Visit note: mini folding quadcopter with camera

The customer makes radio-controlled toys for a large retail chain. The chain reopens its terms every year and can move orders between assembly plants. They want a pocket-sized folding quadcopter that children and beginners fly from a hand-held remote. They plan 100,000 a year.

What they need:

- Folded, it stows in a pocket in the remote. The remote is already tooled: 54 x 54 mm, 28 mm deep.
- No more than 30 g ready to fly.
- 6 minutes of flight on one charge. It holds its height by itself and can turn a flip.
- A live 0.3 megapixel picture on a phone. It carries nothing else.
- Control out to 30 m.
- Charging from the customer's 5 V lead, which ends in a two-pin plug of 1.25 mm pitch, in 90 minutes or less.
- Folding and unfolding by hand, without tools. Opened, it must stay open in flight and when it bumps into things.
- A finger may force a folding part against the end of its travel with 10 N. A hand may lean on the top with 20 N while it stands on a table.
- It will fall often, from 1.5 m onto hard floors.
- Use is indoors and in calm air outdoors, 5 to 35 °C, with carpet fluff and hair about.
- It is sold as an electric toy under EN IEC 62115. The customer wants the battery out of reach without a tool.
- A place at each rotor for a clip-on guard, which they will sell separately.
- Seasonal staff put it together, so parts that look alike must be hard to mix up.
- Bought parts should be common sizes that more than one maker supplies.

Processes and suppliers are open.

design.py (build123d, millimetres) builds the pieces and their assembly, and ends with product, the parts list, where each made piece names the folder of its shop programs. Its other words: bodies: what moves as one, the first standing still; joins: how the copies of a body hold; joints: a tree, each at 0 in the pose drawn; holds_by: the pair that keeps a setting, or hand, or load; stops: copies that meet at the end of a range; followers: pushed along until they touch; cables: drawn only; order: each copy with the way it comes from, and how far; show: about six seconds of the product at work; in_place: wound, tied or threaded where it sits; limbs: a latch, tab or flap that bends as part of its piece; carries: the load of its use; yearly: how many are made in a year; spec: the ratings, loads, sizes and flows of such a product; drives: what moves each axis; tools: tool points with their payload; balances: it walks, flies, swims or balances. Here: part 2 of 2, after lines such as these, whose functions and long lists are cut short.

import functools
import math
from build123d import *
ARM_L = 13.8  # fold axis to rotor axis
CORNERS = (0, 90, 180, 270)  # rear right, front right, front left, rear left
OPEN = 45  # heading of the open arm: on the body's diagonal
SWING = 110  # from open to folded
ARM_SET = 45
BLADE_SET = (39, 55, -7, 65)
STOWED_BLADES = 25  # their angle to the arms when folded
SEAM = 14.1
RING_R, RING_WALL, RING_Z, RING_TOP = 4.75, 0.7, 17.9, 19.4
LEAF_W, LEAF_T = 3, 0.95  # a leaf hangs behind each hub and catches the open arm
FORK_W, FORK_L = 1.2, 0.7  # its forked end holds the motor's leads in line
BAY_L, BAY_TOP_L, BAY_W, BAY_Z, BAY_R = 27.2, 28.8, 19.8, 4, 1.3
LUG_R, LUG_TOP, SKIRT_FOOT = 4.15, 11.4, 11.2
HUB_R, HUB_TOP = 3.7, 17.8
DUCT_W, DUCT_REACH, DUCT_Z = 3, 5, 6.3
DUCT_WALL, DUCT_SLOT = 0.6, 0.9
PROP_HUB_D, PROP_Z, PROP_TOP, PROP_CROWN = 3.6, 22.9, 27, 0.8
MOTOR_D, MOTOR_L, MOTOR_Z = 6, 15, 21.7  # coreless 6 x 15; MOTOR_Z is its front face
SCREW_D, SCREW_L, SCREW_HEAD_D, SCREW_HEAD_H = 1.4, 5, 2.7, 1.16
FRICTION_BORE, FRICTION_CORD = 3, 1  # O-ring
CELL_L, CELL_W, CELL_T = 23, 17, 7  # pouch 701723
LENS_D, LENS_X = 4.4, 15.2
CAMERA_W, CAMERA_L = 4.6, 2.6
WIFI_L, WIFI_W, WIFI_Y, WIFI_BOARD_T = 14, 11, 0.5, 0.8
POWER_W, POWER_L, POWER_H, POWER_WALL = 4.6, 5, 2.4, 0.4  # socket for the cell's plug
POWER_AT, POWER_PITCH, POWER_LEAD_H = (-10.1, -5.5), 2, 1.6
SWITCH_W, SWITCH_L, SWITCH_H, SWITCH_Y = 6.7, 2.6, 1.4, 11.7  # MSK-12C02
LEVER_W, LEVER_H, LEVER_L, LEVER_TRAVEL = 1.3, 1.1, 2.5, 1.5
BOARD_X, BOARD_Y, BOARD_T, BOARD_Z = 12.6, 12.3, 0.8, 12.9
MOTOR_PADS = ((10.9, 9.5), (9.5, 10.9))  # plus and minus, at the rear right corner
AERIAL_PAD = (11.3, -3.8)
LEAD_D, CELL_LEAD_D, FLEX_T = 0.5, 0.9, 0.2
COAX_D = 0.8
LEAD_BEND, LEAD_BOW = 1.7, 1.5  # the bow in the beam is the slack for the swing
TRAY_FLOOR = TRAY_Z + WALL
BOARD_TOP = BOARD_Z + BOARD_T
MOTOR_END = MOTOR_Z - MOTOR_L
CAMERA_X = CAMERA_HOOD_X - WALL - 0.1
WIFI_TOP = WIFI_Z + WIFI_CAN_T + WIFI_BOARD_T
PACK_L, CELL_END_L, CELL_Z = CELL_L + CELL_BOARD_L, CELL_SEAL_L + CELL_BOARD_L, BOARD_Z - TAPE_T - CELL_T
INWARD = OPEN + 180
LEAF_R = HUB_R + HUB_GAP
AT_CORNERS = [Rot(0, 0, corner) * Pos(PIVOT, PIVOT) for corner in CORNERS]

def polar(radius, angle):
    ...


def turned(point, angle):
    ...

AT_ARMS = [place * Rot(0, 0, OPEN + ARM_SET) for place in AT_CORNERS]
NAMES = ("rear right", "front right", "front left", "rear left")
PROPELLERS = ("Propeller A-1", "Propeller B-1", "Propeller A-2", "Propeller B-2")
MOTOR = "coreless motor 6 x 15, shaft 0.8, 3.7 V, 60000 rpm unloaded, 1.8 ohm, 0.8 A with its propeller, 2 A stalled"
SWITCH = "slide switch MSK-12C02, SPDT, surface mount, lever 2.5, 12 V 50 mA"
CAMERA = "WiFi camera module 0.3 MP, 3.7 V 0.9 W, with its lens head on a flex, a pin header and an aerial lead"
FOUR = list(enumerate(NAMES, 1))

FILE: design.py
def on_arm(number, x, y, z):
    """A point of an arm, where it stands."""
    return list((AT_ARMS[number - 1] * Pos(x, y, z)).position)


def at_corner(number, x, y, z):
    """A point given about the rear right fold axis, turned to that corner."""
    return list((AT_CORNERS[number - 1] * Pos(x, y, z)).position)


def copies(piece):
    return [f"{piece}-{n}" for n, _ in FOUR]


def stowed(number):
    """The shortest turn that lays a propeller along the body's side when its arm is folded."""
    heading = CORNERS[number - 1] + OPEN + ARM_SET + STOWED_BLADES
    return (heading - BLADE_SET[number - 1] + 90) % 180 - 90


def motor_lead(number, side, colour):
    """From the motor's brush cap up the duct, in a slack bow along the beam, round the post, under the hub's rim and through the leaf's fork to the board."""
    arm, heading, corner = f"{NAMES[number - 1]} arm", CORNERS[number - 1] + OPEN + ARM_SET, CORNERS[number - 1]
    y, run_z, low_z = side * (FORK_W - LEAD_D) / 2, 13.9 + side * 0.4, (TRAY_FLOOR + LUG_TOP) / 2
    duct_x, cap_z = ARM_L - DUCT_REACH + DUCT_WALL + 0.4, MOTOR_END + 0.4
    pad = MOTOR_PADS[side < 0]

    def in_arm(x, y, z, way):
        return [arm, on_arm(number, x, y, z), list(turned(way, heading))]

    def in_groove(radius, z, way):
        return ["frame", at_corner(number, *turned((radius, y), INWARD), z), list(turned(way, corner + INWARD))]

    return {"d": LEAD_D, "finish": f"{colour} pvc", "through": [
        in_arm(duct_x + 2 * LEAD_BEND, y, cap_z, (0, 0, -1)),
        in_arm(duct_x + LEAD_BEND, y, cap_z - LEAD_BEND, (-1, 0, 0)),
        in_arm(duct_x, y, cap_z, (0, 0, 1)),
        in_arm(duct_x, y / 2, run_z + LEAD_BOW - LEAD_BEND, (0, 0, 1)),
        in_arm(duct_x - LEAD_BEND, 0, run_z + LEAD_BOW, (-1, 0, 0)),
        in_arm(HUB_R + 1, 0, run_z, (-1, 0, 0)),
        in_arm(*polar(2.5, 30), run_z, (-0.7, 0.7, 0)),
        ["frame", at_corner(number, *polar(2.2, 170 + 6 * side), run_z), list(turned((0, 1, 0), corner + 170 + 6 * side))],
        in_groove(2, low_z + 1.55, (0.1, 0.1, -1)),
        in_groove(3.6, low_z, (1, 0, 0)),
        in_groove(5.1, low_z, (1, 0.2 * side, 0)),
        ["frame", [*turned(pad, corner), BOARD_Z], [0, 0, 1]]]}


def wire(d, colour, *points):
    return {"d": d, "finish": colour, "through": [["frame", list(at), list(way)] for at, way in points]}


def cell_lead(side, colour):
    """From the plug across the nose, under the camera, and down to the far end of the protection board."""
    x, mouth, z = POWER_AT[0] + side * POWER_PITCH / 2, POWER_AT[1] + POWER_L / 2 - POWER_WALL, BOARD_Z - POWER_LEAD_H
    bend, end = 3 * CELL_LEAD_D + 0.1, CELL_W / 2 - 0.6
    return wire(CELL_LEAD_D, f"{colour} silicone", ((x, mouth, z), (0, 1, -0.1)), ((x, end - bend, z - 0.7), (0, 1, -0.05)), ((x, end, z - 0.7 - bend), (0, 0, -1)),
                ((x, end - 0.9, z - 2.7 - bend), (0, -1, -1)))


def catch(number, name):
    """The leaf behind a hub, which bends away from it about its root."""
    near, far = (at_corner(number, *turned((radius, 0), INWARD), 0) for radius in (LEAF_R - LEAF_W / 2, LEAF_R + LEAF_T + LEAF_W / 2))
    box = [[*map(pick, near[:2], far[:2]), z] for pick, z in ((min, TRAY_FLOOR), (max, RING_Z - 0.6))]
    return {"name": f"{name} catch", "of": "Upper shell-1", "box": box, "at": at_corner(number, *turned((LEAF_R + LEAF_T / 2, 0), INWARD), RING_Z - 0.3),
            "axis": list(turned((0, -1, 0), CORNERS[number - 1] + INWARD)), "range": [0, 3.5]}


WIFI_MID, AERIAL_Z = WIFI_TOP - WIFI_BOARD_T / 2, BOARD_TOP + 5
LEAD_COLOURS = (("red", "blue"), ("white", "black"))  # clockwise and anticlockwise motors

product = {
    "name": "Mini folding quadcopter",
    "yearly": 100000,
    "pieces": {
        "Upper shell": {"folder": "upper_shell", "material": "ABS", "finish": "#6e6e72 paint"},
        "Lower shell": {"folder": "lower_shell", "material": "ABS", "finish": "#1c1e22 plastic"},
        "Arm": {"folder": "arm", "material": "PA6", "finish": "#1c1e22 plastic"},
        "Propeller A": {"folder": "propeller_a", "material": "PA6", "finish": "#262a31 plastic"},
        "Propeller B": {"folder": "propeller_b", "material": "PA6", "finish": "#d8642a plastic"},
        "Motor cap": {"folder": "motor_cap", "material": "PA6", "finish": "#1c1e22 plastic"},
        "Foot": {"folder": "foot", "material": "silicone", "finish": "black rubber"},
        "Flight board": {"folder": "flight_board", "material": "FR4", "finish": "green"},
        "Barometer foam": {"folder": "barometer_foam", "material": "foam", "finish": "black foam"},
        "Thermal pad": {"folder": "thermal_pad", "material": "silicone", "finish": "grey rubber"},  # a ceramic-filled gap pad of 5 W/mK
        "Cell tape": {"folder": "cell_tape", "material": "foam", "finish": "white foam"},
        "Motor can": {"bought": MOTOR, "material": "steel, nickel plated", "finish": "nickel", "grams": 1.6},
        "Motor shaft": {"bought": MOTOR, "material": "stainless steel", "finish": "steel", "grams": 0.09},
        "Screw": {"bought": f"TAPPING {SCREW_D}x{SCREW_L}"},
        "Friction ring": {"bought": f"ORING {FRICTION_BORE}x{FRICTION_CORD}"},  # nitrile, 70 Shore, fitted dry
        "Lead relief": {"bought": "neutral-cure RTV silicone sealant, one bead", "material": "silicone", "finish": "white rubber"},
        "Cell": {"bought": "lithium polymer pouch cell 701723, 3.7 V, 220 mAh, 25 C steady, 50 C for 10 s, with a protection board that cuts off on voltage, current and its own thermistor", "material": "foil pouch, lithium polymer", "finish": "silver foil", "grams": 6},
        "Cell plug": {"bought": "battery plug for two 1 mm pins at 2.0 pitch, keyed, 9 A, crimped on the cell's leads", "material": "nylon", "finish": "white plastic", "grams": 0.05},
        "Cell socket": {"bought": "battery socket, two 1 mm pins at 2.0 pitch, keyed, 9 A, through-hole, top entry", "material": "nylon", "finish": "black plastic", "grams": 0.05},
        "WiFi socket": {"bought": "pin socket 2 x 2, 1.27 pitch, keyed, 1 A, surface mount, 2.2 high", "material": "nylon", "finish": "black plastic", "grams": 0.04},
        # Lens head and WiFi module are sold as one unit, but only a flex joins them: each is held by itself
        "Camera": {"bought": CAMERA, "material": "plastic", "finish": "black plastic", "grams": 0.4},
        "WiFi module": {"bought": CAMERA, "material": "FR4, tinplate can", "finish": "steel", "grams": 1.6},
        "Charge socket": {"bought": "socket Molex PicoBlade 53261-0271, 2 pins, 1.25 pitch, 1 A", "material": "nylon", "finish": "#e8dfc0 plastic", "grams": 0.1},
        "Switch body": {"bought": SWITCH, "material": "steel, nylon", "finish": "steel", "grams": 0.1},
        "Switch lever": {"bought": SWITCH, "material": "nylon", "finish": "#c8904a plastic", "grams": 0.01},
    },
    "bodies": {
        "frame": ["Upper shell-1", "Lower shell-1"],
        **{f"{name} arm": [f"Arm-{n}", f"Foot-{n}", f"Motor can-{n}", f"Motor cap-{n}"] for n, name in FOUR},
        **{f"{name} rotor": [f"Motor shaft-{n}", PROPELLERS[n - 1]] for n, name in FOUR},
        "lever": ["Switch lever-1"],
    },
    "joins": [
        *([f"Motor can-{n}", f"Arm-{n}", "press"] for n, _ in FOUR),
        *([f"Motor cap-{n}", f"Arm-{n}", "press"] for n, _ in FOUR),
        *([f"Foot-{n}", f"Arm-{n}", "snap"] for n, _ in FOUR),
        *([PROPELLERS[n - 1], f"Motor shaft-{n}", "press"] for n, _ in FOUR),
        *([f"Friction ring-{n}", "Upper shell-1", "press"] for n, _ in FOUR),  # stretched over the post; it may slip there as well as in the hub
        *([f"Lead relief-{n}", "Flight board-1", "glue"] for n, _ in FOUR),
        ["Charge socket-1", "Flight board-1", "solder"],
        ["Switch body-1", "Flight board-1", "solder"],
        ["Cell socket-1", "Flight board-1", "solder"],
        ["WiFi socket-1", "Flight board-1", "solder"],
        ["Cell plug-1", "Cell socket-1", "press"],
        ["WiFi module-1", "WiFi socket-1", "press"],
        ["Camera-1", "Upper shell-1", "press"],
        ["Thermal pad-1", "Flight board-1", "glue"],  # this and the next three: the pad's own adhesive
        ["Barometer foam-1", "Upper shell-1", "glue"],
        ["Cell tape-1", "Flight board-1", "glue"],
        ["Cell-1", "Cell tape-1", "glue"],
    ],
    "joints": [
        *({"name": f"{name} fold", "type": "hinge", "on": "frame", "moves": f"{name} arm", "at": at_corner(n, 0, 0, SEAM), "axis": [0, 0, 1],
           "range": [-ARM_SET, SWING - ARM_SET], "holds_by": [f"Friction ring-{n}", f"Arm-{n}"]} for n, name in FOUR),
        *({"name": f"{name} rotor", "type": "hinge", "on": f"{name} arm", "moves": f"{name} rotor", "at": on_arm(n, ARM_L, 0, MOTOR_Z), "axis": [0, 0, 1]} for n, name in FOUR),
        {"name": "power", "type": "slide", "on": "frame", "moves": "lever", "at": [0, SWITCH_Y, BOARD_Z - SWITCH_H / 2], "axis": [-1, 0, 0], "range": [0, LEVER_TRAVEL]},  # on is toward the nose
    ],
    "limbs": [catch(n, name) for n, name in FOUR],
    "followers": [{"joint": f"{name} catch", "between": ["Upper shell-1", f"Arm-{n}"], "toward": -1} for n, name in FOUR],
    "stops": [
        # The beam meets the lower shell's half of the skirt at the same time
        *({"joint": f"{name} fold", "at": end, "between": [f"Arm-{n}", "Upper shell-1"]} for n, name in FOUR for end in (-ARM_SET, SWING - ARM_SET)),
        *({"joint": "power", "at": end, "between": ["Switch lever-1", "Switch body-1"]} for end in (0, LEVER_TRAVEL)),
    ],
    # The peak is the motor's stall torque: 0.59 mN m/A x 3.7 V / 1.8 ohm.
    "drives": [{"joint": f"{name} rotor", "by": [f"Motor can-{n}", f"Motor shaft-{n}"], "rated": 0.0003, "peak": 0.0012, "speed": 360000} for n, name in FOUR],
    "balances": True,  # it flies
    # Rails: CELL, 3.0 to 4.2 V from the pouch cell (5.5 A steady, 11 A for 10 s) by two leads and a plug to J2, charged at 0.28 A by U6 from 5 V at socket J1;
    # VBAT, the same behind the power MOSFET Q5: 1.4 A in hover, 3.5 A at full throttle, and 8.5 A if all four rotors stand still; +2V8, 40 mA from regulator U5.
    # The slide switch SW1 opens Q5, which cuts all four drives. Each motor takes 0.8 A running and 2 A stalled from VBAT through two leads (M1 to M4), its own
    # low-side MOSFET (Q1 to Q4) and its own shunt (R15 to R18), which U1 reads: a motor that takes over 1.2 A for 0.2 s is blocked, and U1 stops all four.
    # There are no brakes or encoders. Gyro U2, barometer U4, radio U3 and the lights sit on the board. The WiFi module takes VBAT, 0.25 A, and gives its commands
    # at socket J3; the camera hangs on its flex. The module's 0.9 W pass through the thermal pad (11 K) into the board's planes, and from there to both shells and
    # the vents: it runs about 30 K over the air in flight, and would reach 50 K if left standing. While the rotors stand still, U1 therefore opens the module's own
    # high-side MOSFET Q6 when thermistor RT1 beside the pad reads 55 degrees, and closes it again at 45 degrees or when they start.
    "cables": [
        *(motor_lead(n, side, colour) for n, _ in FOUR for side, colour in zip((1, -1), LEAD_COLOURS[(n - 1) % 2])),
        cell_lead(1, "red"),
        cell_lead(-1, "black"),
        # The camera's flat strip arches over the module with 3 of slack, and is drawn by its thickness
        wire(FLEX_T, "amber polyimide", ((CAMERA_L - CAMERA_X, 0, SEAM + 0.8), (1, 0, 0)), ((-8.4, 0, WIFI_MID - 0.5), (0.3, 0, 1)), ((-4.8, 0, WIFI_TOP + 2.6), (1, 0, 0)),
             ((-1.5, 0, WIFI_TOP), (0.3, 0, -1))),
        # Control aerial: a quarter wave of stiff wire, bent to stand 5 over the board along the left flank
        wire(LEAD_D, "white pvc", ((*AERIAL_PAD, BOARD_TOP), (0, 0, 1)), ((10.7, -5.8, AERIAL_Z - 1.2), (-0.4, -1, 0.4)), ((7.5, -8.6, AERIAL_Z), (-1, 0, 0)),
             ((0, -7.7, AERIAL_Z), (-1, 0, 0)), ((-7, -8.4, AERIAL_Z), (-1, 0, 0)), ((-9.8, -5.6, AERIAL_Z - 0.9), (0, 1, -0.3))),
        # WiFi aerial: a coaxial lead out through the rear right light's window, and beyond it a quarter wave of bare core that clears the folded arm
        wire(COAX_D, "black pvc", ((WIFI_L / 2 - 1, WIFI_Y + WIFI_W / 2, WIFI_MID), (0.3, 1, 0)), ((8, 10, WIFI_MID), (0.3, 1, 0)), ((8.7, 12.8, BOARD_TOP - 0.2), (0, 0, -1)),
             ((8.7, 11.8, TRAY_FLOOR), (0, -0.45, -1)), ((8.8, 11.1, 7), (0.1, 0, -1)), ((8.8, 14.3, BAY_Z), (-0.3, 1, 0)), ((5.5, 16.5, BAY_Z), (-1, 0, 0)),
             ((0.5, 16.5, BAY_Z), (-1, 0, 0)), ((-11.5, 19.5, BAY_Z), (-1, 0.5, 0))),
    ],
    "order": [
        {"put": ["Upper shell-1"]},  # it lies upside down in a nest
        {"put": [*copies("Friction ring"), "Barometer foam-1"], "from": [0, 0, -1], "travel": 10},
        *(step for n, name in FOUR for step in (
            {"group": f"{name} arm", "steps": [{"put": [f"Arm-{n}"]},
                                               {"put": [f"Motor can-{n}", f"Motor shaft-{n}"], "from": [0, 0, 1], "travel": 20},  # leads first
                                               {"put": [f"Motor cap-{n}"], "from": [0, 0, 1], "travel": 6},
                                               {"put": [f"Foot-{n}"], "from": [0, 0, -1], "travel": 6}]},
            {"put": [f"@{name} arm"], "from": [0, 0, -1], "travel": 18})),
        {"group": "board", "steps": [{"put": ["Flight board-1"]},
                                     {"put": ["Charge socket-1", "WiFi socket-1", "Thermal pad-1"], "from": [0, 0, 1], "travel": 6},
                                     {"put": ["Switch body-1", "Switch lever-1"], "from": [0, 0, -1], "travel": 6},
                                     {"put": ["Cell socket-1"], "from": [0, 0, -1], "travel": 6},
                                     {"put": ["WiFi module-1"], "from": [0, 0, 1], "travel": 6}]},
        {"put": ["@board"], "from": [0, 0, -1], "travel": 18},  # the camera hangs in the board's notch on its flex
        {"put": ["Camera-1"], "from": [0, 0, -1], "travel": 3},
        # Each pair of motor leads is laid in its fork, soldered from the open side and sealed; the board is still dead
        {"put": copies("Lead relief"), "in_place": "poured"},
        {"put": ["Cell tape-1", "Cell plug-1"], "from": [0, 0, -1], "travel": 4},
        {"put": ["Cell-1"], "path": [[0, 0, -2.5], [CELL_END_L + 0.5, 0, 0]]},  # it waits there, clear of the socket, on 13 of its 15 mm leads while its plug goes in
        {"put": ["Lower shell-1"], "from": [0, 0, -1], "travel": 20},  # no lead ends on it; the WiFi aerial slips through its window
        {"put": copies("Screw"), "from": [0, 0, -1], "travel": 12},
        {"put": list(PROPELLERS), "from": [0, 0, 1], "travel": 8},
    ],
    "show": [
        {"move": {**{f"{name} fold": SWING - ARM_SET for name in NAMES}, **{f"{name} rotor": stowed(n) for n, name in FOUR}}, "seconds": 1.2},
        {"move": {f"{name} fold": -ARM_SET for name in NAMES}, "seconds": 1.3},
        {"move": {"power": LEVER_TRAVEL}, "seconds": 0.3},
        {"light": True, "seconds": 0.3},
        {"move": {f"{name} rotor": stowed(n) + 2880 * (-1) ** n for n, name in FOUR}, "seconds": 3, "steady": True},
    ],
    "tools": [{"on": "Camera-1", "at": [-LENS_X, 0, SEAM], "payload_kg": 0}],  # it carries its camera and nothing more
    "carries": [{"on": ["Upper shell-1"], "newtons": 20}],  # a hand that leans on it
    "spec": {"grams": 25, "volts": 3.7, "watts": 7, "run_hours": 0.1, "size": [None, None, PROP_TOP],
             "loads": [{"joint": f"{name} fold", "newtons": 10} for name in NAMES]},  # a finger that forces an arm against its stop
}
